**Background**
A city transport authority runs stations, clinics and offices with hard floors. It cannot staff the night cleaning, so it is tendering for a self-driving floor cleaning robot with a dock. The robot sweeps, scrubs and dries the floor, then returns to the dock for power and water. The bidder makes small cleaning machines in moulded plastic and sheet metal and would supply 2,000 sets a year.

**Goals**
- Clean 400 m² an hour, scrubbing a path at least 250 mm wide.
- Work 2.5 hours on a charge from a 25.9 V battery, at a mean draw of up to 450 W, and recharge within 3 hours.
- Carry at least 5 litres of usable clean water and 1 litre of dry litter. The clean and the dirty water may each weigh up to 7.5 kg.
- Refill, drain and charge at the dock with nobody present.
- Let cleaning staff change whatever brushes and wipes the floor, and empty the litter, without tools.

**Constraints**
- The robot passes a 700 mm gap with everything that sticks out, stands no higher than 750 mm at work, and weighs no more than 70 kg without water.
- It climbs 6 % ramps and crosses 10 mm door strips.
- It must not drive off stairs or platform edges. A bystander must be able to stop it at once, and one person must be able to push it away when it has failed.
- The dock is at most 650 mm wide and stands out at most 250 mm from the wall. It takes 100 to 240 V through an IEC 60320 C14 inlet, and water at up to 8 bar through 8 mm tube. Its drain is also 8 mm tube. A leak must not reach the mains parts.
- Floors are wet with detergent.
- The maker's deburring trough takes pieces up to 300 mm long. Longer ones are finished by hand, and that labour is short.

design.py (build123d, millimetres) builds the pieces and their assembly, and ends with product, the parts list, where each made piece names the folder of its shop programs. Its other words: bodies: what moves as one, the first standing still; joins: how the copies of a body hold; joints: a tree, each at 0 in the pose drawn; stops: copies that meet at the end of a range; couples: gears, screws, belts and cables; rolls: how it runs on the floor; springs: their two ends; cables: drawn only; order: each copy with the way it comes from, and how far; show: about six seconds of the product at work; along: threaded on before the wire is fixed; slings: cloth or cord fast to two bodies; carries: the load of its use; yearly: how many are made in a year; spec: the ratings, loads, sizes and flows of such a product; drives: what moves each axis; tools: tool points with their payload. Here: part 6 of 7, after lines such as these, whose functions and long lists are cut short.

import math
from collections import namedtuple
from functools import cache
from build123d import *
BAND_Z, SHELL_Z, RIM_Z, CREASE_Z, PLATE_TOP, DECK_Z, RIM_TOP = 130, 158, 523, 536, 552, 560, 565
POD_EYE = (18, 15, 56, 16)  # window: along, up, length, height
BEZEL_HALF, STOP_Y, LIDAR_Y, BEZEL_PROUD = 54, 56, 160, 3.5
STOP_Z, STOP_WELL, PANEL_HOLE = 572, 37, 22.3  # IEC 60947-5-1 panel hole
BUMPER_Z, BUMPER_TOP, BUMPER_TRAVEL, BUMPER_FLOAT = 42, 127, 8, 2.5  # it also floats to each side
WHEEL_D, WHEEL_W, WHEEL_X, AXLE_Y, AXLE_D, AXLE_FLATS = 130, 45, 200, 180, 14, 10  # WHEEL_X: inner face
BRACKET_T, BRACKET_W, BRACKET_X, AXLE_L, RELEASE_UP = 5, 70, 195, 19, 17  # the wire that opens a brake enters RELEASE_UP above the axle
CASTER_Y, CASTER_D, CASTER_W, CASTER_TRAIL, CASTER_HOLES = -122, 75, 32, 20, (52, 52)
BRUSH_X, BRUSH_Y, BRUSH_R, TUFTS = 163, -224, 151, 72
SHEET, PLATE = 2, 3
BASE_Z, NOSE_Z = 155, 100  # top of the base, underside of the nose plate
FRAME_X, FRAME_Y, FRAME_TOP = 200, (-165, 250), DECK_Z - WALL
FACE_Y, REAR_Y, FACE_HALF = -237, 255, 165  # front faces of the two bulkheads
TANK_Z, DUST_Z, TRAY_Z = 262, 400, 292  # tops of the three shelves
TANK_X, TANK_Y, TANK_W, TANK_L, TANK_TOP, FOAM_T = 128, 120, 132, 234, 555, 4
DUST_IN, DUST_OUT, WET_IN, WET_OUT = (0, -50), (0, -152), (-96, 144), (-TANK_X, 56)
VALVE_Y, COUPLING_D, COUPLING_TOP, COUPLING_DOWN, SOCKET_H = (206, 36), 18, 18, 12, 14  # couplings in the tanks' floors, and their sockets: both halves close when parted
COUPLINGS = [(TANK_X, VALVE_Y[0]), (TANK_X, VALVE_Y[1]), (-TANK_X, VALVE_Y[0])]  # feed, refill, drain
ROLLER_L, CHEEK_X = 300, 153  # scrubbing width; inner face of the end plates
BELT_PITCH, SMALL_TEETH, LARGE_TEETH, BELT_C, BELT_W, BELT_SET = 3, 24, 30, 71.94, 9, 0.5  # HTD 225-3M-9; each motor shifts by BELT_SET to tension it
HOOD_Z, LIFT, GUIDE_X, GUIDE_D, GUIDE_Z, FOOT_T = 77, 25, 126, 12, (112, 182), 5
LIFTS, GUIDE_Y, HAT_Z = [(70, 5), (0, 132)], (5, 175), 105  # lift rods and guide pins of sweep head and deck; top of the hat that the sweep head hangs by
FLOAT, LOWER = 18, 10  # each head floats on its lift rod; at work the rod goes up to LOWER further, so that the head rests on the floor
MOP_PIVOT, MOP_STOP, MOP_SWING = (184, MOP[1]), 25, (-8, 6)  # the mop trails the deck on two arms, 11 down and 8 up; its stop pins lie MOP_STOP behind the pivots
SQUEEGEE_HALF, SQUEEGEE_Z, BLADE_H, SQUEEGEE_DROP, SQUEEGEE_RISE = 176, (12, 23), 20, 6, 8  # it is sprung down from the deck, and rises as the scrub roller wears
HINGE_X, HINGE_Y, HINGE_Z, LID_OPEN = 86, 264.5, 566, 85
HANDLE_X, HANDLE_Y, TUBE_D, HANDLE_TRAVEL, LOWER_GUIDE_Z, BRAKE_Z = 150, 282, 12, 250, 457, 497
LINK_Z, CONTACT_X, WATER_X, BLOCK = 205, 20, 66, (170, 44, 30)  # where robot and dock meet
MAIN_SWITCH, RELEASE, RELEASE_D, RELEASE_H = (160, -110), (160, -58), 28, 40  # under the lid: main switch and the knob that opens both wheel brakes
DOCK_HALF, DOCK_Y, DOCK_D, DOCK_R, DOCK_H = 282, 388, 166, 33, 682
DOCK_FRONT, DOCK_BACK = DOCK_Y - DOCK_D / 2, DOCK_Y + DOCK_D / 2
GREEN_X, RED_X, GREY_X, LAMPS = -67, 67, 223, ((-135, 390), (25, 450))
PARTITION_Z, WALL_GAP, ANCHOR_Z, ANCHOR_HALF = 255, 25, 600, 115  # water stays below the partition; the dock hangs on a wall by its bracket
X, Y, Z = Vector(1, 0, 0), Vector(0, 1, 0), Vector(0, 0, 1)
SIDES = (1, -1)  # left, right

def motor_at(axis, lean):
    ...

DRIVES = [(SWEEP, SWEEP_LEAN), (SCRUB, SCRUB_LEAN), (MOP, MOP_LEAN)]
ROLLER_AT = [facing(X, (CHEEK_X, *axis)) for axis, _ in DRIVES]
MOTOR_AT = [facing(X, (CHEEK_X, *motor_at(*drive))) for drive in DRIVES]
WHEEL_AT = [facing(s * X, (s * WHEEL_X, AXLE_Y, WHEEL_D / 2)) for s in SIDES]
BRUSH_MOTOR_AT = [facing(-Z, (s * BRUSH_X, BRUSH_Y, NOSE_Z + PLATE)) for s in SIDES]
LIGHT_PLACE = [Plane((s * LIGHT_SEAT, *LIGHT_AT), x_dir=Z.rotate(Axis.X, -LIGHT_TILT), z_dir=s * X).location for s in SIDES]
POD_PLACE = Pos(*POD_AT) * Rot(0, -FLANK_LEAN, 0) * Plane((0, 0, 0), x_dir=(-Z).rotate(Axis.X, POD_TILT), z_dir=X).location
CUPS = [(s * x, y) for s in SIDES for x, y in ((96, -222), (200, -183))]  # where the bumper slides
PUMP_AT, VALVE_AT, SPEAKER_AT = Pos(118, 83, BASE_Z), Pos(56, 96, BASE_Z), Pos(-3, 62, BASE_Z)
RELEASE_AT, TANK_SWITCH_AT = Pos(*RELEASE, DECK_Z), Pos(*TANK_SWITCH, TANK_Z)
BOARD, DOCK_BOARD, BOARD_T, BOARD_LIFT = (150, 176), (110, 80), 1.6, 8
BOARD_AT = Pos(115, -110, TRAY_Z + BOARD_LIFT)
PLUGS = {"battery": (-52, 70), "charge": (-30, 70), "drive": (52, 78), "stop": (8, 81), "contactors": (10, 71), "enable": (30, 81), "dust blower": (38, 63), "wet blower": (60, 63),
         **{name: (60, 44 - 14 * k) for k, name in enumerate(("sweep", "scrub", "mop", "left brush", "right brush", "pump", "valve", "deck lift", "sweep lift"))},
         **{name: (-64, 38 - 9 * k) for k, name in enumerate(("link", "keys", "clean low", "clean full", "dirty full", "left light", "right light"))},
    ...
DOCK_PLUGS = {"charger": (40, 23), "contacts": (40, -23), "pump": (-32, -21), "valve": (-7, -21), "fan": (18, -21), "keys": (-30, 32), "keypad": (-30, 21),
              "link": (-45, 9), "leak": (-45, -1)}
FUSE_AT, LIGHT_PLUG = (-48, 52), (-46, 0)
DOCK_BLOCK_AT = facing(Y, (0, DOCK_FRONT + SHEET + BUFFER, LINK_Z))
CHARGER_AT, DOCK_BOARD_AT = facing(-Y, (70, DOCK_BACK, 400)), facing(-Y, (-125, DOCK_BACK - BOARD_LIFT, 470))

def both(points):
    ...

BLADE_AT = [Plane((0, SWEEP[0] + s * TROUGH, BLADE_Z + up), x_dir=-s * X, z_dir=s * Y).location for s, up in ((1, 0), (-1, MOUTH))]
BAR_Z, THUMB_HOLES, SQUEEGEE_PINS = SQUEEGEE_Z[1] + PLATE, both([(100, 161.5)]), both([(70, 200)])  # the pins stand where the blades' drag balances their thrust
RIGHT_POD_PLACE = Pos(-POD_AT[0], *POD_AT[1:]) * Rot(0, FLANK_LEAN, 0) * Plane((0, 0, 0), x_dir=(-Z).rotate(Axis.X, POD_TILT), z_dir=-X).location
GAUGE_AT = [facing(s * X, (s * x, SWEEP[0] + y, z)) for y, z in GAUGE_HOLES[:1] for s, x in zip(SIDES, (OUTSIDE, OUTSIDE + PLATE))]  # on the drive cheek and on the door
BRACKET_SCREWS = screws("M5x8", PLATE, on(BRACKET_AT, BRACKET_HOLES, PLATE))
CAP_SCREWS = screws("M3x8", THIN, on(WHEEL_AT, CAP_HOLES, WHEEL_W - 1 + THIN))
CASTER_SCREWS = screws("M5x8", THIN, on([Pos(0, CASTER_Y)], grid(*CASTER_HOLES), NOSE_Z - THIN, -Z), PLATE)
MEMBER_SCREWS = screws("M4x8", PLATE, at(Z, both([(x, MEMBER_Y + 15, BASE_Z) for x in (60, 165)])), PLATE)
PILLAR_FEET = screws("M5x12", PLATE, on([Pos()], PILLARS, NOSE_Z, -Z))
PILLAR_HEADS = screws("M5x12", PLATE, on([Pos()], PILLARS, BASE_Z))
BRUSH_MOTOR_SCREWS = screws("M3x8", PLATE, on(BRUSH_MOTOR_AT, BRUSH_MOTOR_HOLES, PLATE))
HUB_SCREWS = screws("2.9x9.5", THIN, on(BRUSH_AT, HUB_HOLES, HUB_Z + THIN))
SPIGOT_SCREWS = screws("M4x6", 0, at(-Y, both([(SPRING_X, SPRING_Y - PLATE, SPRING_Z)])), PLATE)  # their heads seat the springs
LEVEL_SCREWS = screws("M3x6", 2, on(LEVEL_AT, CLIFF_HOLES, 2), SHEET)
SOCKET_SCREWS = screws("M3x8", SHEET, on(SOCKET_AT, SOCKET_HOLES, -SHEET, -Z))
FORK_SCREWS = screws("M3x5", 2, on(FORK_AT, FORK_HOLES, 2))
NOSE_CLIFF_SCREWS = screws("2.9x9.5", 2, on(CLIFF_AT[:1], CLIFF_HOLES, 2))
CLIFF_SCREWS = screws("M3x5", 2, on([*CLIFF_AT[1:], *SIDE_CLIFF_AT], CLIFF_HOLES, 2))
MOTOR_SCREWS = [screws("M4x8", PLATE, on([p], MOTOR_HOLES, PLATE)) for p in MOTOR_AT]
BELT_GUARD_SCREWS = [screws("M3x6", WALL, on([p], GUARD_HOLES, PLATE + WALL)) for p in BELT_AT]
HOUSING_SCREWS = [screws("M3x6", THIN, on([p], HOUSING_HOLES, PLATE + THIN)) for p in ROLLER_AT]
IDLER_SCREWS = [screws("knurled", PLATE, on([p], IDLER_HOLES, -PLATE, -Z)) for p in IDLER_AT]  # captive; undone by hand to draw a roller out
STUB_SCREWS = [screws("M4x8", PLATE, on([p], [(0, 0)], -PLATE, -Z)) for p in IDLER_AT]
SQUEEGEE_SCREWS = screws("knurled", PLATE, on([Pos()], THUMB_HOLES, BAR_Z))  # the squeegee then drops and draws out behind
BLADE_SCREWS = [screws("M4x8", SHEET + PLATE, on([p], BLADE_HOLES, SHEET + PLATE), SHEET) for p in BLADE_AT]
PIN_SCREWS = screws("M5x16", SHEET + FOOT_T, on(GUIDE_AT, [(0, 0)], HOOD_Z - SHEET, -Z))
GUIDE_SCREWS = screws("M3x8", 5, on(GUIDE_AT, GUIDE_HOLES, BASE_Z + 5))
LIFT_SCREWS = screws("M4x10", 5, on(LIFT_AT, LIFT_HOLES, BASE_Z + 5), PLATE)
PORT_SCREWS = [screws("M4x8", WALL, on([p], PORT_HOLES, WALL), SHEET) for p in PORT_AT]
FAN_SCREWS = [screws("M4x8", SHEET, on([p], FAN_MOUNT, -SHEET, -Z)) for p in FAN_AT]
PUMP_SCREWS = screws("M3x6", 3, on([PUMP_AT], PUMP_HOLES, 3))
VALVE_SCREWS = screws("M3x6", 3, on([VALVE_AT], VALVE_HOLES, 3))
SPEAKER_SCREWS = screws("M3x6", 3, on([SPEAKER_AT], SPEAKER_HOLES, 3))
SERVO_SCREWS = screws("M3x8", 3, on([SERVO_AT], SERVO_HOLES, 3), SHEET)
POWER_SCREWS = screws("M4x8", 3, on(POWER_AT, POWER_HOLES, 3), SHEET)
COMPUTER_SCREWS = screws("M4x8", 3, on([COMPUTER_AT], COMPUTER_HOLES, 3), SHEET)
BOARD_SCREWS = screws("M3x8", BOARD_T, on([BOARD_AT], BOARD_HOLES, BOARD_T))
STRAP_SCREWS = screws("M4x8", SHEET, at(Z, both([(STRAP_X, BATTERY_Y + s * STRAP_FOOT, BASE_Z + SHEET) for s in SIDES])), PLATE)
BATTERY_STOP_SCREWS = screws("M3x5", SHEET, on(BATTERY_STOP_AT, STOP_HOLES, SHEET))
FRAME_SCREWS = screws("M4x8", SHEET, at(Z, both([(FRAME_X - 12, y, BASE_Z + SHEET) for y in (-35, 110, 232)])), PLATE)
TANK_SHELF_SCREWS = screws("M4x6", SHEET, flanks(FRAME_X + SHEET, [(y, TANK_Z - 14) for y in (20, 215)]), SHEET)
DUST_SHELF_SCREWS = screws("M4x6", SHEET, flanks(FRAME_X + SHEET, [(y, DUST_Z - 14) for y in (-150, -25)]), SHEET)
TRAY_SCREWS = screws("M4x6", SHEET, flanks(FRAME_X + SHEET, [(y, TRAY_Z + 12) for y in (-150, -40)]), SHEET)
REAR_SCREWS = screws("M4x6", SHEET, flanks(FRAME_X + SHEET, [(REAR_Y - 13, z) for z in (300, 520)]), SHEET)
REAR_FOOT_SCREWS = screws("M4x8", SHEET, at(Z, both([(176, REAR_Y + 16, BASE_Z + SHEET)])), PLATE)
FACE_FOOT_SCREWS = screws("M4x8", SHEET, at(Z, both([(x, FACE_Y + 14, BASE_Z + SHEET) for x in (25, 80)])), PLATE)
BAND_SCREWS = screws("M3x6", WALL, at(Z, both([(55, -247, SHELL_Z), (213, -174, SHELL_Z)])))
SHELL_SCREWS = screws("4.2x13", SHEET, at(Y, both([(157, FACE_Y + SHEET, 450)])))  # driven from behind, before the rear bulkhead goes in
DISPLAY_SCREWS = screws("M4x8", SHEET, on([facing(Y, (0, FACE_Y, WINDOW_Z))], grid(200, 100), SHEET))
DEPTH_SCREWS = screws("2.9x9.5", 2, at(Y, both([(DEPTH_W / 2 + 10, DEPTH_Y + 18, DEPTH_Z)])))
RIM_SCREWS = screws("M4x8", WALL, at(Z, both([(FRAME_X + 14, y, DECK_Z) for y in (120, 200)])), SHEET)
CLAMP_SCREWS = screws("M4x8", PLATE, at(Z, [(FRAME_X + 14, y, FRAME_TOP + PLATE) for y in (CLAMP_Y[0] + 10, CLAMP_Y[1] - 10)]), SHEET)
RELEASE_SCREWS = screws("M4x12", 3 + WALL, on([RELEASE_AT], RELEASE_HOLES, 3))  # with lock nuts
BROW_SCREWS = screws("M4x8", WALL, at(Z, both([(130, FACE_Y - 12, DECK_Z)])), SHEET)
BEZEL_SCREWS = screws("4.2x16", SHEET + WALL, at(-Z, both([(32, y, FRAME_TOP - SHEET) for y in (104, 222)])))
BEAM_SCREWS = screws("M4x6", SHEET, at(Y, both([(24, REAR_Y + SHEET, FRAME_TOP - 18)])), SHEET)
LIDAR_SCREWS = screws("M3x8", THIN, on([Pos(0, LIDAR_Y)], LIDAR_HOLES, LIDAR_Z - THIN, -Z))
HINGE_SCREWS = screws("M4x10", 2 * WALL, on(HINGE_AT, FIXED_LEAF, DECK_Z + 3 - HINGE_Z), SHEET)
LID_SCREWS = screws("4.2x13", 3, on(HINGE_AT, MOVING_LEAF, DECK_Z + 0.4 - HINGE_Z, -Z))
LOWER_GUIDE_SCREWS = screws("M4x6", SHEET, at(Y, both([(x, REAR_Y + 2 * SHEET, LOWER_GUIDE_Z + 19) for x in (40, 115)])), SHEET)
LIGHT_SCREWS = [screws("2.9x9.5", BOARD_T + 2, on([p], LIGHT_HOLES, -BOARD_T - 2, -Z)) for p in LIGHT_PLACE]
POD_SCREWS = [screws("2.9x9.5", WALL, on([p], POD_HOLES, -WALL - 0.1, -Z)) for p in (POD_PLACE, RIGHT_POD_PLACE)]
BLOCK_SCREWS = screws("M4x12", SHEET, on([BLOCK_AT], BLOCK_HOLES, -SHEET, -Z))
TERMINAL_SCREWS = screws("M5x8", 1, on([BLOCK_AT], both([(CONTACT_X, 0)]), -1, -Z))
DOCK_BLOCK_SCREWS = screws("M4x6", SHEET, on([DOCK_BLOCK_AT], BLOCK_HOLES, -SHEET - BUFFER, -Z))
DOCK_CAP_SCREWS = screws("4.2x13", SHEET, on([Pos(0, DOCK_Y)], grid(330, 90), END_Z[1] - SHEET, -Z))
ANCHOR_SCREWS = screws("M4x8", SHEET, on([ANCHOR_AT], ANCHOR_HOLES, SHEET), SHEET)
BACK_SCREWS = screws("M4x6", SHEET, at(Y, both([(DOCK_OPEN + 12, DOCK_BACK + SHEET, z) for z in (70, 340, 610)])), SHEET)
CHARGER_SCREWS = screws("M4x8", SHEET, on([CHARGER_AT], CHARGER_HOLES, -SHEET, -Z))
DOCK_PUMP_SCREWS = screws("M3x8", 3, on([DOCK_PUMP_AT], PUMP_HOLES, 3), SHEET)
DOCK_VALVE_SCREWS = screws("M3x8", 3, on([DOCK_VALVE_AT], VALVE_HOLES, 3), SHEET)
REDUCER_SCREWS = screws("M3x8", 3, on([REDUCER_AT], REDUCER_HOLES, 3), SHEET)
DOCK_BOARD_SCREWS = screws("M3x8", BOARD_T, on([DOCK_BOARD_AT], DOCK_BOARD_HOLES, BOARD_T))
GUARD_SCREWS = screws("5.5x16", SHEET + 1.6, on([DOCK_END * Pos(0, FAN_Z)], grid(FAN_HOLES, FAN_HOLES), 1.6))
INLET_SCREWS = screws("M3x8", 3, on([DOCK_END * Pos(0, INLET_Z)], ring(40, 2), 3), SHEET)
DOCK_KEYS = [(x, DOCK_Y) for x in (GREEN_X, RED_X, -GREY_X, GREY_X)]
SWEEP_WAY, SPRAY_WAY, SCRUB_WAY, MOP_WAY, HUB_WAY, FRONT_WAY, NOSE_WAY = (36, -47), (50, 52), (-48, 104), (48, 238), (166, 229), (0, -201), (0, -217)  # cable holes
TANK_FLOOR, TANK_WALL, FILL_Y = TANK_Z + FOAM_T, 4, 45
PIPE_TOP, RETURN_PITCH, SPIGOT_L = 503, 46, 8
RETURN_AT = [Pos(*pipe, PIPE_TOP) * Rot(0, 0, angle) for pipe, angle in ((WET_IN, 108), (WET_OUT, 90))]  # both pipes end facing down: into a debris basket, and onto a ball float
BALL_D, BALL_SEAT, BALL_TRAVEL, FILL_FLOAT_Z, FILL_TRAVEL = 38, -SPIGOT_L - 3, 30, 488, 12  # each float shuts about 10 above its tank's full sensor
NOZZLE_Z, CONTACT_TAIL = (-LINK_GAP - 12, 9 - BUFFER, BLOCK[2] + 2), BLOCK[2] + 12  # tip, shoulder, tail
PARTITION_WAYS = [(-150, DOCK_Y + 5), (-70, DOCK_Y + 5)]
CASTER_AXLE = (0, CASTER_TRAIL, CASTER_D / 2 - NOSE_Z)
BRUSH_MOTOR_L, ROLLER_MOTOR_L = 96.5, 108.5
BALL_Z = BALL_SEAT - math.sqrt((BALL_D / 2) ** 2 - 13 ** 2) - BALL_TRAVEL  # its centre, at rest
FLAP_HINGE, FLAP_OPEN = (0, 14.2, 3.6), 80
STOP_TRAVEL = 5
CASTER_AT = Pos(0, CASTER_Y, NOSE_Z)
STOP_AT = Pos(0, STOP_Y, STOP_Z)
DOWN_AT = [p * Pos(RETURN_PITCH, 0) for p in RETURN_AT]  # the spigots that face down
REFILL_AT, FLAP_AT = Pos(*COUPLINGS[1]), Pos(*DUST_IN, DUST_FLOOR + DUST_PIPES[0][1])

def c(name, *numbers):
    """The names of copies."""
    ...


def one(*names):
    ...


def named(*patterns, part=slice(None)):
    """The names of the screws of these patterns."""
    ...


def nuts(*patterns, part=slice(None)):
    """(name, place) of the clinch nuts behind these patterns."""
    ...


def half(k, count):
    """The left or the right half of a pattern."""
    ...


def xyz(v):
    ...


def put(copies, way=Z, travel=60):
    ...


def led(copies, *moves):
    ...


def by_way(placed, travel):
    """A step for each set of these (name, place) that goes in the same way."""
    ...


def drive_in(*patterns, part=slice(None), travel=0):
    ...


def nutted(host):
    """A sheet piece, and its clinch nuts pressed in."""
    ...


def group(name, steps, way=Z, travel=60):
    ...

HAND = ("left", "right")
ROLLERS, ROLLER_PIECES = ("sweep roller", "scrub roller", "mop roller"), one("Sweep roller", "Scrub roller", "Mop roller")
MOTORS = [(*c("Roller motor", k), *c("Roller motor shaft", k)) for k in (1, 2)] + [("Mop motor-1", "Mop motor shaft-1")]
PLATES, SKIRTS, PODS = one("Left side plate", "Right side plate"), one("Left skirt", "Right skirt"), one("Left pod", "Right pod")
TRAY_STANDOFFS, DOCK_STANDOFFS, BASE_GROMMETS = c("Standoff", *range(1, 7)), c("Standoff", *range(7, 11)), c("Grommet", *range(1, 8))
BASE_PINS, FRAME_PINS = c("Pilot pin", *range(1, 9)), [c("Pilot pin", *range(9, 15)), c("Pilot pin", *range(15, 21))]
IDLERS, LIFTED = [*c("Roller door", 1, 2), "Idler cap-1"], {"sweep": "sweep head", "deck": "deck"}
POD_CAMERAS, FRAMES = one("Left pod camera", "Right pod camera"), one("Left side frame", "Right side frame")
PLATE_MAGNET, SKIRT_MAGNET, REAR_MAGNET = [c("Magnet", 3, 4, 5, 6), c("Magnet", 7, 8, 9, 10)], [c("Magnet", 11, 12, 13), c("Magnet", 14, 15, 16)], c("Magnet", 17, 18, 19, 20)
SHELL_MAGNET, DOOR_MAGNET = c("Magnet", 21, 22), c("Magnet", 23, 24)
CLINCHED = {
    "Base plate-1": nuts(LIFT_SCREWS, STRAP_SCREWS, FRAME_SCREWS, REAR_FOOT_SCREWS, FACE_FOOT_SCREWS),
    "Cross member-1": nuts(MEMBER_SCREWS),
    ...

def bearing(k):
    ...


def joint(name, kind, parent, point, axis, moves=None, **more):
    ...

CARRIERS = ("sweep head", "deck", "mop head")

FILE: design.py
JOINTS = [
    *(joint(f"{hand} wheel", "hinge", "chassis", (p * Pos(0, 0, WHEEL_W / 2)).position, X) for hand, p in zip(HAND, WHEEL_AT)),
    joint("caster swivel", "hinge", "chassis", (0, CASTER_Y, NOSE_Z - 10), Z, "caster fork"),
    joint("caster wheel", "hinge", "caster fork", CASTER_AT.position + Vector(CASTER_AXLE), X),
    *(joint(f"{hand} brush", "hinge", "chassis", p.position, Z) for hand, p in zip(HAND, BRUSH_MOTOR_AT)),
    *(joint(f"{name} lift", "slide", "chassis", (*p, BASE_Z), Z, f"{name} rod", range=[-LOWER, LIFT]) for name, p in zip(LIFTED, LIFTS)),
    *(joint(f"{name} float", "slide", f"{name} rod", (*p, HAT_Z), Z, head, range=[0, FLOAT], holds_by="load")
      for (name, head), p in zip(LIFTED.items(), LIFTS)),  # the floor pushes it up its guide pins
    joint("squeegee", "slide", "deck", (0, SQUEEGEE_PINS[0][1], HOOD_Z), Z, range=[-SQUEEGEE_DROP, SQUEEGEE_RISE], holds_by="load",
          after={"deck lift": LIFT}),  # its springs press it on the floor with 23 N
    joint("mop swing", "hinge", "deck", (0, *MOP_PIVOT), X, "mop head", range=list(MOP_SWING), holds_by="load", after={"deck lift": 12}),  # its weight presses the mop on the floor
    *(joint(f"{hand} gauge wheel", "hinge", "sweep head", (p * Pos(0, 0, 7)).position, X) for hand, p in zip(HAND, GAUGE_AT)),
    joint("dust flap", "hinge", "chassis", (FLAP_AT * Pos(FLAP_HINGE)).position, -X, range=[0, FLAP_OPEN], holds_by="load"),  # the air lifts it, and it falls shut
    joint("brake release", "hinge", "chassis", RELEASE_AT.position, Z, range=[0, 90], holds_by=one("Brake release", "Release knob")),
    joint("float ball", "slide", "chassis", (DOWN_AT[1] * Pos(0, 0, BALL_Z)).position, Z, range=[0, BALL_TRAVEL], holds_by="load"),
    joint("fill float", "slide", "chassis", (*COUPLINGS[1], FILL_FLOAT_Z), Z, range=[0, FILL_TRAVEL], holds_by="load"),
    *(joint(name, "hinge", carrier, p.position, X) for name, carrier, p in zip(ROLLERS, CARRIERS, ROLLER_AT)),
    *(joint(f"{name} motor", "hinge", carrier, p.position, X) for name, carrier, p in zip(ROLLERS, CARRIERS, MOTOR_AT)),
    joint("bumper", "slide", "chassis", (0, CUPS[0][1], NOSE_Z + PLATE), Y, range=[0, BUMPER_TRAVEL]),
    joint("lid", "hinge", "chassis", (0, HINGE_Y, HINGE_Z), -X, range=[0, LID_OPEN], holds_by=one("Hinge fixed leaf", "Hinge moving leaf")),
    joint("handle", "slide", "chassis", (0, HANDLE_Y, FRAME_TOP), Z, range=[0, HANDLE_TRAVEL], holds_by=one("Friction sleeve", "Handle tube")),
    joint("stop button", "slide", "chassis", STOP_AT.position, -Z, range=[0, STOP_TRAVEL], holds_by=one("Stop switch", "Stop button")),
    joint("undock", "slide", "chassis", (0, DOCK_FRONT, LINK_Z), Y, "dock", range=[0, 600], loose=True),
]
BELT_RATIO = LARGE_TEETH / SMALL_TEETH
DRIVE_LIST = [
    *({"joint": f"{hand} wheel", "by": [f"Hub motor stator-{k}", f"Hub motor wheel-{k}"], "rated": 6.5, "peak": 13, "speed": 705, "brake": True} for k, hand in enumerate(HAND, 1)),  # 0.8 m/s
    *({"joint": f"{hand} brush", "by": [f"Brush motor-{k}", f"Brush motor shaft-{k}"], "rated": 1.5, "peak": 2, "speed": 660} for k, hand in enumerate(HAND, 1)),
    *({"joint": name, "by": list(motor), "rated": round(0.95 * torque * BELT_RATIO, 2), "peak": round(1.4 * torque * BELT_RATIO, 2), "speed": round(6 * rpm / BELT_RATIO)}
      for name, motor, (torque, rpm) in zip(ROLLERS, MOTORS, ((0.85, 840), (0.85, 840), (0.8, 420)))),
    *({"joint": f"{name} lift", "by": [f"Lift actuator-{k}", f"Lift rod-{k}"], "rated": 300, "peak": 450, "speed": 10, "brake": True} for k, name in enumerate(LIFTED, 1)),
]


def joins(kind, host, copies):
    return [[copy, host if host[-1].isdigit() else f"{host}-1", kind] for copy in copies]


JOINS = [
    *([name, host, "press"] for host, placed in CLINCHED.items() for name, _ in placed),
    *joins("snap", "Base plate", BASE_GROMMETS), *joins("snap", "Nose plate", c("Grommet", 8)),
    *joins("press", "Base plate", BASE_PINS), *(j for frame, pins in zip(FRAMES, FRAME_PINS) for j in joins("press", frame, pins)),
    *joins("snap", "Lidar beam", one("Small grommet")), *joins("snap", "Dock end plate-2", c("Small grommet", 2, 3)),
    *joins("weld", "Sweep hood", one("Sweep drive cheek", "Sweep idler cheek", "Lift hat")),  # cheeks by TIG, the hat by spot welds
    *joins("weld", "Deck hood", one("Deck drive cheek", "Deck idler cheek")), *joins("weld", "Mop hood", one("Mop drive cheek", "Mop idler cheek")),
    *joins("press", "Mop drive cheek", c("Pivot bush", 1)), *joins("press", "Mop idler cheek", c("Pivot bush", 2)),
    *joins("glue", "Sweep drive cheek", c("Side seal", 1)), *joins("glue", "Roller door", c("Side seal", 2)),
    *joins("press", "Deck hood", c("Squeegee bush", 1, 2)), *joins("press", "Squeegee channel", [*one("Front blade", "Rear blade", "Wet hose"), *c("Insert", 1, 2)]),
    *joins("press", "Dust hose", c("Hose port", 1, 2)), *joins("crimp", "Dust hose", c("Hose clamp", 1, 2)),
    *joins("press", "Wet hose", c("Hose port", 3)), *joins("crimp", "Wet hose", c("Hose clamp", 3)),
    *joins("press", "Wet blower", one("Exhaust hose")), *joins("crimp", "Exhaust hose", one("Exhaust clamp")),
    *joins("glue", "Base plate", c("Battery rail", 1, 2)), *([f"Battery pad-{k}", f"Battery stop-{k}", "glue"] for k in (1, 2)),
    *joins("glue", "Tank shelf", [*c("Foam strip", 1, 2, 3, 4), *c("Gasket", 1, 2)]),
    *joins("glue", "Dust shelf", [*c("Foam strip", 5, 6), *c("Gasket", 3, 4)]),
    *joins("press", "Electronics tray", TRAY_STANDOFFS), *joins("press", "Dock back panel", DOCK_STANDOFFS), *joins("glue", "Electronics tray", c("Board rest", 1, 2)),
    *joins("press", "Clean tank", one("Vented plug")), *joins("press", "Dirty tank", one("Tank plug")),
    *(j for k, hung in enumerate(one("Debris basket", "Float cage"), 1) for j in joins("press", f"Return bend-{k}", [f"Standpipe-{k}", hung])),
    *joins("weld", "Clean tank", [*c("Tank coupling", 1, 2), "Tank handle-1"]),  # couplings are spin welded, pipes and handles hot-gas welded
    *joins("weld", "Dirty tank", [*c("Standpipe", 1, 2), "Drain coupling-1", "Tank handle-2"]),
    *(["Clean tank-1", f, "rests"] for f in c("Foam strip", 1, 2)), *(["Dirty tank-1", f, "rests"] for f in c("Foam strip", 3, 4)),
    *(["Dust box-1", f, "rests"] for f in c("Foam strip", 5, 6)), *joins("glue", "Dust box", one("Dust seal")), *joins("rests", "Dust seal", one("Dust lid")),
    *joins("press", "Dust box", one("Dust bag", "Dust filter", "Flap seat")),
    *joins("glue", "Tank clamp", one("Clamp pad")), *joins("glue", "Base plate", c("Leak sensor", 2)),
    *joins("glue", "Battery door", DOOR_MAGNET), *([magnet, steel, "magnet"] for magnet, steel in zip(DOOR_MAGNET, ("Right side frame-1", "Battery stop-2"))),
    *joins("glue", "Front shell", [*one("Face window", "Colour camera"), *c("Corner sensor", 1, 2), *SHELL_MAGNET]), *joins("magnet", "Face bulkhead", SHELL_MAGNET),
    *joins("glue", "Rear plate", REAR_MAGNET), *joins("magnet", "Rear bulkhead", REAR_MAGNET),
    *joins("glue", "Lidar bezel", one("Lidar ring")),
    *joins("snap", "Rear bulkhead", c("Handle bush", 1, 2)), *joins("snap", "Handle guide", [*c("Handle bush", 3, 4), *c("Friction sleeve", 1, 2)]),
    *joins("glue", "Handle tube", one("Wire sleeve")),
    *joins("press", "Link block-1", [*c("Contact pad", 1, 2), *c("Water socket", 1, 2), "Infrared link-1"]),
    *joins("press", "Link block-2", [*c("Spring contact", 1, 2), *c("Dock nozzle", 1, 2), "Infrared link-2"]),
    *joins("weld", "Dock cabinet", [*c("Dock end plate", 1, 2), "Dock partition-1"]),  # spot welds
    *joins("snap", "Dock partition", c("Small grommet", 4, 5)), *joins("glue", "Dock plinth", one("Leak sensor")),
    *joins("glue", "Dock cabinet", [*one("Dock panel"), *c("Dock grip", 1, 2)]), *joins("glue", "Dock panel", one("Dock keypad")),
    *joins("weld", "Dock partition", c("Earth stud", 1)), *joins("weld", "Dock back panel", c("Earth stud", 2)),
]
for k in (0, 1):
    JOINS += [*joins("glue", f"Brush hub-{k + 1}", c("Magnet", k + 1)), *joins("magnet", f"Brush coupler-{k + 1}", c("Magnet", k + 1)),
              *joins("glue", PLATES[k], PLATE_MAGNET[k]), *joins("magnet", FRAMES[k], PLATE_MAGNET[k]), *joins("glue", PODS[k], [POD_CAMERAS[k]]),
              *joins("glue", SKIRTS[k], SKIRT_MAGNET[k]), *joins("magnet", "Base plate", SKIRT_MAGNET[k]), *joins("press", f"Handle tube-{k + 1}", c("Spring pin", k + 1, k + 3))]
for k in (0, 1, 2):
    JOINS += [*joins("press", f"Bearing housing-{k + 1}", [*c("Bearing outer ring", 3 * k + 1, 3 * k + 2), f"Shaft seal-{k + 1}"]),
              *joins("press", f"Dog shaft-{k + 1}", [*c("Bearing inner ring", 3 * k + 1, 3 * k + 2), f"Dog pin-{k + 1}"]), *joins("press", ROLLER_PIECES[k], c("Bearing outer ring", 3 * k + 3)),
              *joins("press", f"Stub axle-{k + 1}", c("End spring", k + 1))]  # its end turn grips the stub, so it stays on the door when the roller is changed


def drive_steps(k):
    n = k + 1
    return [*group(f"dog {n}", [put(f"Bearing housing-{n}"), put(bearing(3 * k + 2), -X, 25), put(bearing(3 * k + 1), -X, 20), put(f"Shaft seal-{n}", -X, 10),
                                put(f"Dog shaft-{n}", -X, 55), put(f"Dog pin-{n}", Y, 30)], X, 50), *drive_in(HOUSING_SCREWS[k]),
            put(list(MOTORS[k]), -X, 32), *drive_in(MOTOR_SCREWS[k]), put([f"Motor pulley-{n}", f"Roller pulley-{n}"], X, 30), put(c("Set screw", k + 3, k + 6), Z, 8),
            {"put": [f"Belt-{n}"], "in_place": "wound"},  # it goes on with the two pulleys, and the motor is then drawn tight
            put(f"Belt guard-{n}", X, 30), *drive_in(BELT_GUARD_SCREWS[k], travel=30)]


def roller_steps(k, *more):
    n = k + 1
    return [*group(ROLLERS[k], [put(ROLLER_PIECES[k]), put(bearing(3 * k + 3), -X, 10)], -X, 400),
            {"group": f"idler {n}", "steps": [put(IDLERS[k]), put(f"Stub axle-{n}", X, 20), *drive_in(STUB_SCREWS[k]), put(f"End spring-{n}", X, 20), *more]},
            led([f"@idler {n}"], -25 * X, -100 * Z), *drive_in(IDLER_SCREWS[k])]


def hanger_steps(k):
    """What a head slides by."""
    pins = 2 * k + 1, 2 * k + 2
    return [put(c("Pin foot", *pins), Z, 10), put(c("Guide pin", *pins), Z, 10), *drive_in(PIN_SCREWS, part=half(k, 2))]


def blade_steps(k):
    way = BLADE_AT[k].z_axis.direction
    return [put(f"Plain blade-{k + 1}", way, 6), put(f"Blade strip-{k + 1}", way, 6), *drive_in(BLADE_SCREWS[k])]


def wheel_steps(k):
    n, out = k + 1, SIDES[k] * X
    return [*group(f"{HAND[k]} wheel", [put(f"Wheel bracket-{n}"), put([f"Hub motor stator-{n}", f"Hub motor wheel-{n}"], out, 30), put(f"Axle nut-{n}", -out, 15),
                                        put(f"Hub cap-{n}", out, 10), *drive_in(CAP_SCREWS, part=half(k, 3))], -Z, 160), *drive_in(BRACKET_SCREWS, part=half(k, 4))]


def flank_steps(k):
    n, out, pod = k + 1, SIDES[k] * X, (POD_PLACE, RIGHT_POD_PLACE)[k]
    return [*group(f"{HAND[k]} skirt", [put(SKIRTS[k]), put(SKIRT_MAGNET[k], -out, 10)], out, 80),
            *group(f"{HAND[k]} side", [put(PLATES[k]), put(PLATE_MAGNET[k], -out, 10), put(f"Light lens-{n}", -out, 50), put(f"Light board-{n}", -out, 40), *drive_in(LIGHT_SCREWS[k]),
                                       *group(f"{HAND[k]} pod", [put(PODS[k]), put(POD_CAMERAS[k], pod.y_axis.direction * -SIDES[k], 40)], out, 20), *drive_in(POD_SCREWS[k])], out, 80),
            *group(f"{HAND[k]} brush", [put(f"Brush hub-{n}"), put(f"Magnet-{n}", Z, 30), put(f"Bristle ring-{n}", -Z, 20), *drive_in(HUB_SCREWS, part=half(k, 3))], -Z, 80)]


def sheet_steps(name, way, travel, *more):
    """A sheet piece gets its nuts, and whatever else it carries, before it goes in."""
    return group(name.lower(), [*nutted(name), *more], way, travel)


def by_filler(copies, first, start, end):
    """What goes into a tank through its filler, and then across to its place."""
    return led(copies, first * Z, (end[0] - start[0], end[1] - start[1], 0), 300 * Z)


def battery_stop_steps(k):
    n, out = k + 1, SIDES[k] * X
    return [*group(f"battery stop {n}", [put(f"Battery stop-{n}"), put(f"Battery pad-{n}", -out, 10)], out, 80), *drive_in(BATTERY_STOP_SCREWS, part=half(k, 2))]


def earth_steps(k, way):
    return [put(copy, way, 15) for copy in (f"Earth stud-{k}", f"Ring terminal-{k + 2}", f"Earth nut-{k}")]


FILLERS = both([(TANK_X, TANK_Y + FILL_Y)])
BESIDE_BEND = (FILLERS[1][0] - 20, FILLERS[1][1] - 6)
ORDER = [
    *nutted("Base plate"), put(BASE_PINS, -Z, 15), put(BASE_GROMMETS, Z, 10), *sheet_steps("Cross member", -Z, 80), *drive_in(MEMBER_SCREWS),

    *sheet_steps("Nose plate", -Z, 120, put("Grommet-8", Z, 10), put(one("Caster plate", "Caster fork", "Caster wheel"), -Z, 20), *drive_in(CASTER_SCREWS, travel=100),
                 *drive_in(SPIGOT_SCREWS), put(c("Bumper sensor", 1, 2), Z, 20), *drive_in(FORK_SCREWS),
                 put(c("Bumper spring", 1, 2), -Y, 10), *group("bumper", [put("Bumper"), put("Nose sensor", Z, 20), put(one("Sensor nut", "Cliff sensor"), -Z, 80),
                                                                          *drive_in(NOSE_CLIFF_SCREWS)], Z, 100),
                 put(c("Bumper washer", 1, 2, 3, 4), Z, 40), put(c("Shoulder screw", 1, 2, 3, 4), Z, 40), put(c("Shoulder nut", 1, 2, 3, 4), -Z, 70),
                 *(put([f"Brush motor-{k}", f"Brush motor shaft-{k}"], Z, 60) for k in (1, 2)), *drive_in(BRUSH_MOTOR_SCREWS), put(c("Brush coupler", 1, 2), -Z, 60),
                 put(c("Set screw", 1, 2), -Y, 8), put(c("Pillar", 1, 2, 3, 4), Z, 40), *drive_in(PILLAR_FEET)), *drive_in(PILLAR_HEADS),
    put(c("Cliff sensor", 2, 3), -Z, 80), put("Side cliff sensor", X, 20), put("Side cliff sensor-2", -X, 20), *drive_in(CLIFF_SCREWS),
    put([*c("Guide bush", 1, 2), *c("Floating bush", 1, 2)], Z, 60), *drive_in(GUIDE_SCREWS), *(put([f"Lift actuator-{k}", f"Lift rod-{k}"], Z, 90) for k in (1, 2)), *drive_in(LIFT_SCREWS),
    *sheet_steps("Sweep hood", -Z, 200, put("Sweep drive cheek", X, 10), put("Sweep idler cheek", -X, 10), put("Lift hat", Z, 10), *hanger_steps(0), *blade_steps(0), *blade_steps(1),
                 put("Side seal", -X, 10), *drive_steps(0), put(one("Gauge stud", "Gauge wheel"), X, 30), put("Hose port-1", Z, 80), *drive_in(PORT_SCREWS[0], travel=80)),
    put("Float screw", -Z, 130), *roller_steps(0, put("Side seal-2", X, 10), put(["Gauge stud-2", "Gauge wheel-2"], -X, 10)),
    *wheel_steps(0), *wheel_steps(1),
    *group("deck", [put("Deck hood"), put("Deck drive cheek", X, 10), put("Deck idler cheek", -X, 10), *hanger_steps(1), put(c("Squeegee bush", 1, 2), -Z, 30),
                    put("Spray bar", -Z, 70), put(c("Spray fitting", 1, 2), Z, 10), *drive_steps(1),
                    put(c("Squeegee pin", 1, 2), Z, 80), put(c("Squeegee spring", 1, 2), -Z, 50),
                    *group("squeegee", [put("Squeegee channel"), put(c("Insert", 1, 2), Z, 10), put(one("Front blade", "Rear blade"), -Z, 25), put("Squeegee bar", Z, 25),
                                        *drive_in(SQUEEGEE_SCREWS)], -Z, 60),
                    put(c("Shoulder nut", 5, 6), -Z, 30), put("Wet hose", Z, 80), *roller_steps(1),
                    *group("mop head", [put("Mop hood"), put("Mop drive cheek", X, 10), put("Mop idler cheek", -X, 10), put("Pivot bush", -X, 10), put("Pivot bush-2", X, 10),
                                        *drive_steps(2), *roller_steps(2)], Y, 80),
                    *(step for k, s in enumerate(SIDES) for step in (put(c("Shoulder screw", 2 * k + 5, 2 * k + 6), s * X, 20), put(c("Shoulder nut", 2 * k + 7, 2 * k + 8), -s * X, 10))),
                    put("Deck spring", Z, 10), put("Spring guide", Z, 30)], -Z, 260),
    *group("deck screw", [put("Deck screw"), put("Deck washer", Z, 65)], -Z, 140), put("Hose clamp-3", Z, 30),
    put([*one("Pump", "Valve", "Speaker"), "Leak sensor-2"], Z, 80), *drive_in(PUMP_SCREWS, VALVE_SCREWS, SPEAKER_SCREWS),
    put("Waist band", Z, 60), *drive_in(BAND_SCREWS),
    *sheet_steps("Face bulkhead", Z, 100, put("Display", -Y, 20), *drive_in(DISPLAY_SCREWS)), *drive_in(FACE_FOOT_SCREWS),
    *(step for k, hand in enumerate(HAND) for step in sheet_steps(f"{hand.title()} side frame", Z, 420, put(FRAME_PINS[k], SIDES[k] * X, 15))), *drive_in(FRAME_SCREWS),
    put(c("Battery rail", 1, 2), Z, 20), put(c("Battery strap", 1, 2), Z, 420), *drive_in(STRAP_SCREWS),
    *group("hose", [put("Dust hose"), put("Hose clamp-1", -Z, 20), put("Hose clamp-2", Z, 20)], Z, 120),
    *sheet_steps("Tank shelf", Z, 420, put(["Hose port-3", "Wet blower-1", *c("Tank socket", 1, 2, 3)], -Z, 20), *drive_in(PORT_SCREWS[2]), *drive_in(FAN_SCREWS[1], SOCKET_SCREWS),
                 put("Exhaust hose", -Z, 25), put("Exhaust clamp", -Z, 80), put([*c("Foam strip", 1, 2, 3, 4), *c("Gasket", 1, 2)], Z, 10),
                 put("Tank switch", Z, 25), put("Fitting nut-3", -Z, 25)),
    *drive_in(TANK_SHELF_SCREWS),
    *sheet_steps("Electronics tray", Z, 300, put(TRAY_STANDOFFS, -Z, 15), put(c("Board rest", 1, 2), Z, 15), put([*one("Computer", "Power board", "Main fuse"), *c("Contactor", 1, 2)], Z, 20),
                 *drive_in(COMPUTER_SCREWS, POWER_SCREWS), *drive_in(BOARD_SCREWS)), *drive_in(TRAY_SCREWS),
    *sheet_steps("Dust shelf", Z, 280, put(["Hose port-2", "Dust blower-1", "Servo driver-1"], -Z, 20), *drive_in(PORT_SCREWS[1], SERVO_SCREWS), *drive_in(FAN_SCREWS[0]),
                 put([*c("Foam strip", 5, 6), *c("Gasket", 3, 4)], Z, 10)), *drive_in(DUST_SHELF_SCREWS),
    *battery_stop_steps(0),
    *group("front", [put("Front shell"), put("Face window", -Y, 20), put([*one("Colour camera", "Depth camera"), *c("Corner sensor", 1, 2), *SHELL_MAGNET], Y, 40),
                     *drive_in(DEPTH_SCREWS)], -Y, 360),
    *drive_in(SHELL_SCREWS),
    put("Battery", -X, 430), *battery_stop_steps(1), *group("battery door", [put("Battery door"), put(DOOR_MAGNET, X, 10)], -X, 80),
    {"group": "rear bulkhead", "steps": [
                 *nutted("Rear bulkhead"), put(c("Level sensor", 1, 2, 3), -Y, 20), *drive_in(LEVEL_SCREWS), put(c("Handle bush", 1, 2), Z, 12),
                 *group("handle guide", [put("Handle guide"), put(c("Handle bush", 3, 4), -Z, 12), put(c("Friction sleeve", 1, 2), Z, 10)], Y, 40), *drive_in(LOWER_GUIDE_SCREWS),
                 *group("link", [put("Link block"), put([*c("Contact pad", 1, 2), *c("Water socket", 1, 2), "Infrared link-1"], Y, 50)], Y, 40), *drive_in(BLOCK_SCREWS),
                 put(c("Ring terminal", 1, 2), -Y, 20), *drive_in(TERMINAL_SCREWS)]}, led(["@rear bulkhead"], 8 * Z, 80 * Y), *drive_in(REAR_SCREWS), *drive_in(REAR_FOOT_SCREWS),
    *group("top", [put("Top rim"), put("Main switch", Z, 40), put("Panel nut-6", -Z, 40),
                   put(one("Brake release", "Release knob"), Z, 50), *drive_in(RELEASE_SCREWS), put(c("Release nut", 1, 2), -Z, 10),
                   *group("bezel", [put("Lidar bezel"), put("Lidar", Z, 20), *drive_in(LIDAR_SCREWS), put("Lidar ring", Z, 70),
                                    put(one("Stop switch", "Stop button"), Z, 80), put("Panel nut", -Z, 45)], Z, 60),
                   *sheet_steps("Lidar beam", -Z, 50, put("Small grommet", Z, 10)), *drive_in(BEZEL_SCREWS)], Z, 320), *drive_in(RIM_SCREWS, BROW_SCREWS), *drive_in(BEAM_SCREWS),
    *group("clean tank", [put("Clean tank"), put(c("Tank coupling", 1, 2), -Z, 20), put("Tank handle", Z, 10), by_filler(one("Fill valve", "Fill float"), 10, COUPLINGS[1], FILLERS[0]),
                          by_filler(one("Strainer"), 10, COUPLINGS[0], FILLERS[0]), put("Vented plug", Z, 15)], Z, 340),
    *group("tank clamp", [put("Tank clamp"), put("Clamp pad", -Z, 10)], Z, 20), *drive_in(CLAMP_SCREWS),
    *group("dirty tank", [put("Dirty tank"), put(c("Standpipe", 1, 2), -Z, 280), put("Drain coupling", -Z, 20), put("Tank handle-2", Z, 10),
                          *(by_filler(c("Return bend", k + 1), SPIGOT_L + 0.5, xyz((RETURN_AT[k] * Pos(RETURN_PITCH / 2, 0)).position), FILLERS[1]) for k in (1, 0)),
                          *(by_filler(hung, -SPIGOT_L - 1, xyz(DOWN_AT[k].position), BESIDE_BEND) for k, hung in ((1, one("Float cage", "Float ball")), (0, one("Debris basket")))),
                          put("Tank plug", Z, 15)], Z, 340),
    *group("dust box", [put("Dust box"), put(one("Flap seat", "Dust flap"), Z, 60), put(one("Dust filter", "Dust bag", "Dust seal"), Z, 150), put("Dust lid", Z, 20)], Z, 190),
    *group("lid", [put("Lid"), *(put([f"Hinge fixed leaf-{k}", f"Hinge moving leaf-{k}"], -Z, 20) for k in (1, 2)), *drive_in(LID_SCREWS)], Z, 130), *drive_in(HINGE_SCREWS),
    *group("handle", [put("Handle grip"), put(c("Handle key", 1, 2, 3, 4), Z, 15), put(c("Key nut", 1, 2, 3, 4), -Z, 30),
                      *group("left tube", [put("Handle tube"), put("Wire sleeve", -X, 5)], -Z, 35), put("Handle tube-2", -Z, 35), put(c("Spring pin", 1, 2), Y, 25)], Z, 400),
    put("Spring pin-3", X, 25), put("Spring pin-4", -X, 25),
    *group("rear plate", [put("Rear plate"), put(REAR_MAGNET, -Y, 10)], Y, 70),
    *flank_steps(0), *flank_steps(1),
    *group("dock", [put("Dock cabinet"), *group("partition", [put("Dock partition"), *earth_steps(1, Z), put(c("Small grommet", 4, 5), Z, 10)], -Z, 270),
                 *by_way(nuts(INLET_SCREWS), 5), *(led([name], -20 * Y, -place.position.X * X, 150 * Y) for name, place in nuts(BACK_SCREWS)),
                 *sheet_steps("Dock end plate", -Z, 45), put("Dock end plate-2", Z, 30),
                 *group("plinth", [put("Dock plinth"), put("Leak sensor", Z, 20)], -Z, 20), put(c("Dock foot", 1, 2, 3, 4), -Z, 30), put(c("Small grommet", 2, 3), Z, 10),
                 *group("dock cap", [put("Dock cap"), put([*one("Start button", "Off button"), *c("Service button", 1, 2), *c("Pilot lamp", 1, 2)], Z, 40),
                                     put([*c("Panel nut", 2, 3, 4, 5), *c("Lamp nut", 1, 2)], -Z, 35)], Z, 30), led(named(DOCK_CAP_SCREWS), -50 * Z, 200 * Y),
                 put("Dock panel", -Y, 15), put("Dock keypad", -Y, 15), put("Dock grip-1", X, 30), put("Dock grip-2", -X, 30),
                 led(one("Dock fan"), -150 * X, 200 * Y), put("Fan guard", X, 10), *drive_in(GUARD_SCREWS), put("Mains inlet", X, 30), *drive_in(INLET_SCREWS),
                 *group("dock link", [put("Link block-2"), put([*c("Spring contact", 1, 2), *c("Dock nozzle", 1, 2), "Infrared link-2"], Y, 90), put(c("Nozzle fitting", 1, 2), Y, 10),
                                      put(c("Buffer", 1, 2, 3, 4), -Y, 15)], Y, 200),
                 *drive_in(DOCK_BLOCK_SCREWS),
                 *sheet_steps("Dock back panel", Y, 80, *earth_steps(2, -Y), put([*DOCK_STANDOFFS, *c("Wall stop", 1, 2), *c("Water fitting", 1, 2), "Wall bracket-1"], Y, 20),
                              *drive_in(ANCHOR_SCREWS), put(c("Fitting nut", 1, 2), -Y, 20),
                              put([*one("Charger", "Dock board", "Pressure reducer"), "Pump-2", "Valve-2"], -Y, 20), *drive_in(CHARGER_SCREWS),
                              *drive_in(DOCK_PUMP_SCREWS, DOCK_VALVE_SCREWS, REDUCER_SCREWS), *drive_in(DOCK_BOARD_SCREWS)), *drive_in(BACK_SCREWS)], Y, 80),
]


# ---------------------------------------------------------------- cables and tubes
def cable(d, finish, *corners, body="chassis"):
    """A cable along corners, bent at over three diameters. A name among the corners says which body carries those after it."""
    marked = []
    for corner in corners:
        if isinstance(corner, str):
            body = corner
        else:
            marked.append((body, Vector(corner)))
    legs = [q - p for (_, p), (_, q) in zip(marked, marked[1:])]
    points = [(*marked[0], legs[0])]
    for k, (carrier, p) in enumerate(marked[1:-1]):
        a, b = legs[k], legs[k + 1]
        reach = min(3.3 * d * math.tan(math.radians(a.get_angle(b)) / 2), a.length * (0.49 if k else 0.95), b.length * (0.49 if k < len(legs) - 2 else 0.95))
        points += [(carrier, p - a.normalized() * reach, a), (carrier, p + b.normalized() * reach, b)]
    points.append((*marked[-1], legs[-1]))
    return {"d": d, "finish": finish, "through": [[carrier, xyz(p), xyz(way.normalized())] for carrier, p, way in points]}


def plug(name, rise, shift=0, board=BOARD_AT, plugs=PLUGS):
    """A plug on a board, and the corner above it."""
    x, y = plugs[name]
    return [(board * Pos(x + shift, y, z)).position for z in (BOARD_T, rise)]


def pair(d, apart, *corners):
    """Two wires side by side."""
    return [cable(d, colour, *(Vector(p) + apart * (s * d / 2) for p in corners)) for s, colour in POLES]


def aft(name, x, z, rise, shift=0):
    """From a plug down through the gap behind the tray."""
    start, top = plug(name, rise, shift)
    return [start, top, (x, GAP_Y, top.Z), (x, GAP_Y, z)]


def fore(name, x, z, rise):
    """From a plug down between battery and face."""
    start, top = plug(name, rise)
    return [start, top, (x, FRONT_GAP_Y, top.Z), (x, FRONT_GAP_Y, z)]


def athwart(name, x, rise, shift=0):
    """From a plug across the robot, behind the dust hose."""
    start, top = plug(name, rise, shift)
    return [start, top, (top.X - 40, LANE_Y, top.Z), (x, LANE_Y, top.Z)]


def spine(name, x, y, rise):
    """From a plug back between the tanks."""
    start, top = plug(name, rise)
    return [start, top, (x, top.Y + 14, top.Z), (x, y, top.Z)]


def arch(start, end, z):
    return [start, (*start[:2], z), (*end[:2], z), end]


def by_base(way, z0, z1, dx=0, dy=0):
    """Down through a grommet of the base."""
    return [(way[0] + dx, way[1] + dy, z) for z in (z0, z1)]


def motor_lead(k, way, z0, *slack):
    """Through the base, and in a loop that follows the head's travel to the end of a roller motor."""
    (y, z), bight = motor_at(*DRIVES[k]), way[0] - 62
    return [*by_base(way, z0, 132), *slack, CARRIERS[k], (bight, y - 42, z + 12), (bight, y, z), (CHEEK_X - ROLLER_MOTOR_L, y, z)]


def scrub_lead(z0):
    """Likewise, but it keeps ahead of the deck's spring."""
    y, z = motor_at(*DRIVES[1])
    return [*by_base(SCRUB_WAY, z0, 128), (-40, 62, 116), "deck", (-4, 72, z), (4, y - 10, z), (CHEEK_X - ROLLER_MOTOR_L, y - 10, z)]


def hub_lead(s, z):
    return [*by_base((s * HUB_WAY[0], HUB_WAY[1]), z, 122, -2 * s, -3), (s * 161, AXLE_Y, 108), (s * 161, AXLE_Y, WHEEL_D / 2), (s * (WHEEL_X - AXLE_L), AXLE_Y, WHEEL_D / 2)]


def release_wire(s, z):
    """Beside the motor's lead, and through the bracket into the brake."""
    end = WHEEL_D / 2 + RELEASE_UP
    return [*by_base((s * HUB_WAY[0], HUB_WAY[1]), z, 126, 4 * s, -3), (s * 172, AXLE_Y, 118), (s * 172, AXLE_Y, end), (s * BRACKET_X, AXLE_Y, end)]


def rear_cliff_lead(s, z):
    return [*by_base((s * HUB_WAY[0], HUB_WAY[1]), z, 138, 3 * s, 3), (s * 197, 238, 145), (s * 197, 256, 145)]


def side_cliff_lead(s, z):
    """Out through a side frame, and down behind the battery's way."""
    return [(s * 208, 2, z), (s * 208, 2, 170), (s * 227, -4, 164), (s * 227, -50, 128), (s * 227, -52, 100)]


def light_lead(s, z):
    """With a loop, so that the side plate comes off far enough to unplug it."""
    end = (LIGHT_PLACE[s < 0] * Pos(*LIGHT_PLUG, -2 - BOARD_T)).position
    return [(s * 209, -42, z), (s * 209, -42, 205), (s * 209, end.Y, 205), (s * 209, end.Y, end.Z), end]


def pod_lead(s):
    """With a loop, like the light's."""
    place = (POD_PLACE, RIGHT_POD_PLACE)[s < 0]
    return [*((place * Pos(POD_EYE[0], s * y, z)).position for y, z in ((4, POD_EYE[1] - 1), (13.5, POD_EYE[1] - 1), (7, -23))),
            *((s * 214, y, z) for y, z in ((190, 280), (160, 280), (160, 356), (-87, 356)))]


def dock_plug(name, rise, shift=0):
    return ["dock", *plug(name, rise, shift, DOCK_BOARD_AT, DOCK_PLUGS)]


def by_partition(k, dx, dy, z):
    x, y = PARTITION_WAYS[k]
    return [(x + dx, y + dy, level) for level in (PARTITION_Z + 45, z)]


GAP_Y, LANE_Y, FRONT_GAP_Y = -10, -19, -208
SHEATH, RED, SIGNAL, TUBE = "black rubber", "#c0281e plastic", "#8a8d90 plastic", "#bcd6e8 plastic"
POLES = list(zip(SIDES, (RED, SHEATH)))
COMPUTER_X, COMPUTER_Y, SERVO_X, SERVO_Y, PACK_SOCKET = -79, -197, -120, -60, (-186, -64, 235)  # the faces that carry their sockets
FUSE_TOP, CONTACTOR_TOP = TRAY_Z + 26, TRAY_Z + 46
TERMINAL, COUPLING_Z, PUMP_PORT, VALVE_PORT = (REAR_Y - 13, LINK_Z + 7.5), TANK_Z - SHEET - SOCKET_H, (117, BASE_Z + 35), BASE_Z + 13
VALVE_X, RELEASE_Z = VALVE_AT.position.X, DECK_Z - RELEASE_H
PIN_PITCH, CAP_TERMINALS = 2.5, [*((x, y, DOCK_H - 34) for x, y in DOCK_KEYS), *((x, y, DOCK_H - 12) for x, y in LAMPS)]
RETURNS = sorted((x, y + 2, z) for x, y, z in CAP_TERMINALS)  # one wire loops from button to lamp
CONTACT_END, FITTING_END, INFRARED_END = (DOCK_BLOCK_AT.position.Y + z for z in (CONTACT_TAIL, NOZZLE_Z[2] + 18, BLOCK[2] + 3))

# Rails. Battery 25.9 V, 60 A, woken by the main switch -> 10 mm2 -> main fuse 60 A -> 6 mm2. The ratings of all loads add up to 44 A. Sweeping takes
#   about 375 W and scrubbing 340 W at their usual loads, as only one blower runs. The dock charges with 29.5 V, 25 A over the rear contacts (4 mm2) and a relay on the board.
#   Drive rail, behind two 100 A contactors in series. Each contact of the stop button (4 core) carries the coil of one, and the controller reads their
#   mirror contacts (7 core). Servo driver 2 x 15 A peak, enabled through the stop button -> hub motors with Hall sensors, encoders and spring-applied
#   brakes, which close when the rail drops (hybrid cable). The controller drops it for an edge that a corner or cliff sensor finds, and for the bumper.
#   The release knob opens both brakes by wire, without any power; its NC contact keeps the contactors open, and its NO contact feeds the lifts
#   from the logic rail (4 core), so that the heads rise for pushing. They also rise before the pack runs flat.
#   On the power board, each behind its own fuse: dust blower 8 A (10 A) and wet blower 5 A (8 A)
#   with their own drivers (1.5 mm2); switches with current sensing for sweep and scrub motor 5 A (8 A), mop motor 2.5 A (5 A) and side brushes 1.2 A (2 A);
#   pump (2 A) and valve (1 A), all 0.75 mm2; a bridge limited to 2 A for each self-locking lift. The deck's Hall pulses set the scrub roller's load.
#   Logic rail, behind a 35 A fuse that also carries the charge. 12 V, 5 A converter, off until the controller starts it: computer, and through it lidar
#   (Ethernet), display, cameras (USB), speaker and CAN to the servo driver; light strips. 5 V, 3 A converter: controller; five cliff, two corner, two bumper
#   and three level sensors, nose sensor, tank switch, leak sensor, infrared link and handle keys (5 core), each on a plug and inputs of its own.
#   With the pack cut off, the dock feeds the controller alone through 47 ohm and a 0.3 A fuse, and the charging relay's coil straight from the contacts.
# Dock. Mains 100 to 240 V, earth to a stud each in partition and back panel -> fused charger 29.5 V, 25 A -> dock board: relay to the contacts, which
#   closes once it senses the robot there; fused switches for pump (2 A), valve (1 A) and fan (0.5 A), pulsed down to 24 V; behind a 1 A fuse the relay's
#   coil and 5 V for controller, keypad, buttons, lamps, leak sensor and infrared link. Tap water passes a check valve and a reducer to 1 bar. The valve is
#   open only while the robot asks for water, which needs its tank switch pressed and both leak sensors dry; a float valve in the tank backs its sensor up.
CABLES = [
    # supply and stop circuit
    *(cable(7, colour, (*PACK_SOCKET[:2], 220 + 7 * s), (-182 - 4 * s, GAP_Y, 220 + 7 * s), (-168 - 5 * s, GAP_Y, 309), (-168 - 5 * s, -35, 309)) for s, colour in POLES),
    cable(5.5, RED, *arch((-161, -56, FUSE_TOP), (-125, -56, CONTACTOR_TOP), 357)),
    cable(5.5, RED, *arch((-117, -48, CONTACTOR_TOP), (-81, -48, CONTACTOR_TOP), 357)),
    cable(5.5, RED, (-74, -64, CONTACTOR_TOP), (-74, -64, 383), (SERVO_X, -68, 383)),
    cable(5.5, SHEATH, (-177, -58, FUSE_TOP), (-177, -58, 338), (-184, -27, 352), (-184, -27, 387), (-184, SERVO_Y, 387)),
    cable(5.5, RED, *athwart("drive", -35, 59, 3.6), (-68, -48, 359), (-68, -48, CONTACTOR_TOP)),
    cable(5.5, SHEATH, *athwart("drive", -140, 53, -3.6), (-176, -39, 353), (-176, -39, FUSE_TOP)),
    *(cable(5.5, colour, *athwart("battery", -125, 44 + 3 * s, 3.6 * s), (-164 - 4 * s, -39, 344 + 3 * s), (-164 - 4 * s, -39, FUSE_TOP)) for s, colour in POLES),
    cable(5, SIGNAL, *athwart("contactors", -25, 27), (-40, -52, 322), (-58, -52, 322)),
    cable(4, SIGNAL, (-94, -52, 322), (-104, -52, 322)),
    cable(3, SIGNAL, *athwart("enable", -45, 34), (-50, -40, 345), (-50, -82, 378), (SERVO_X, -82, 378)),
    cable(5, SIGNAL, *plug("stop", 66), (56, GAP_Y - 12, 366), (54, 30, 366), (24, STOP_Y, 430), (0, STOP_Y, 480), (0, STOP_Y, STOP_Z - 46)),
    *pair(1.6, X + Y, (*MAIN_SWITCH, DECK_Z - 34), (*MAIN_SWITCH, 394), (60, -60, 392), (40, LANE_Y, 374), (-191, LANE_Y, 374), (-191, GAP_Y, 300), (-191, GAP_Y, 255),
          (PACK_SOCKET[0], -78, 255), (PACK_SOCKET[0], -78, PACK_SOCKET[2])),
    *(cable(4.5, colour, *aft("charge", 100 + 3.6 * s, 246, 72, 3.6 * s), (36 * s, 120, 246), (36 * s, 205, TERMINAL[1]), (CONTACT_X * s, 235, TERMINAL[1]), (CONTACT_X * s, *TERMINAL))
      for s, colour in POLES),
    # brake release: its contacts, and a Bowden wire to each wheel
    cable(4, SIGNAL, *plug("release", 56), (88, -166, 392), (140, -80, 380), (RELEASE[0], RELEASE[1] - 8, 420), (RELEASE[0], RELEASE[1] - 8, RELEASE_Z)),
    *(cable(4, SHEATH, (RELEASE[0] + 6 * s, RELEASE[1] + 4, RELEASE_Z), (RELEASE[0] + 6 * s, RELEASE[1] + 4, 378), (x, GAP_Y, 345), (x, GAP_Y, z), *way, *release_wire(s, level))
      for s, x, z, way, level in ((1, 192, 215, [(176, 120, 205)], 205), (-1, 122, 244, [(36, 30, 240), (34, 172, 186), (-30, 216, 186), (-140, 238, 188)], 188))),
    # drives
    cable(6, SHEATH, (-130, SERVO_Y, 385), (-130, -8, 385), (-42, -8, 385), (-30, 112, 243), (160, 130, 243), *hub_lead(1, 215)),
    cable(6, SHEATH, (-148, SERVO_Y, 385), (-148, GAP_Y, 385), (-148, GAP_Y, 195), (-184, 40, 195), *hub_lead(-1, 195)),
    cable(4, SIGNAL, (COMPUTER_X, -135, 326), (-60, -135, 326), (-60, -135, 380), (SERVO_X, -135, 380)),
    cable(6, SHEATH, *aft("wet blower", 186, 200, 40), (90, 40, 207), (30, 36, 205), (-50, 14, 190), (-102, 39, 190)),
    cable(6, SHEATH, *plug("dust blower", 40), (90, DUST_OUT[1], 340), (31, DUST_OUT[1], 340)),
    cable(5, SHEATH, *aft("sweep", 140, 200, 66), *motor_lead(0, SWEEP_WAY, 200, (20, -80, 128))),
    cable(5, SHEATH, *aft("scrub", 152, 238, 72), (150, 76, 238), *scrub_lead(238)),
    cable(5, SHEATH, *aft("mop", 160, 250, 78), (156, 140, 250), *motor_lead(2, MOP_WAY, 245)),
    cable(4, SHEATH, *aft("pump", 167, 215, 83), (150, 45, 212), (118, 45, 212), (118, 45, BASE_Z + 42)),
    cable(4, SHEATH, *aft("valve", 173, 228, 88), (170, 100, 228), (VALVE_X, 96, 228), (VALVE_X, 96, BASE_Z + 52)),
    cable(4, SHEATH, *aft("deck lift", 179, 254, 93), (172, 150, 254), (60, LIFTS[1][1], 228), (21, LIFTS[1][1], 228)),
    cable(3, SIGNAL, *aft("deck pulses", 127, 212, 30), (100, 22, 208), (72, LIFTS[1][1] - 10, 218), (21, LIFTS[1][1] - 10, 218)),
    cable(4, SHEATH, *aft("sweep lift", LIFTS[0][0], BASE_Z + 80, 78)),
    *(cable(4, SHEATH, *plug(f"{hand} brush", 42 - 6 * k), (186 - 22 * k, -140 - 10 * k, 342 - 6 * k), (186 - 22 * k, -220, 342 - 6 * k), *way,
            (s * BRUSH_X, -220, 250), (s * BRUSH_X, -220, NOSE_Z + PLATE + BRUSH_MOTOR_L))
      for k, (s, hand, way) in enumerate(zip(SIDES, HAND, ([(186, -220, 280)], [(150, -226, 278), (-BRUSH_X, -226, 278)])))),
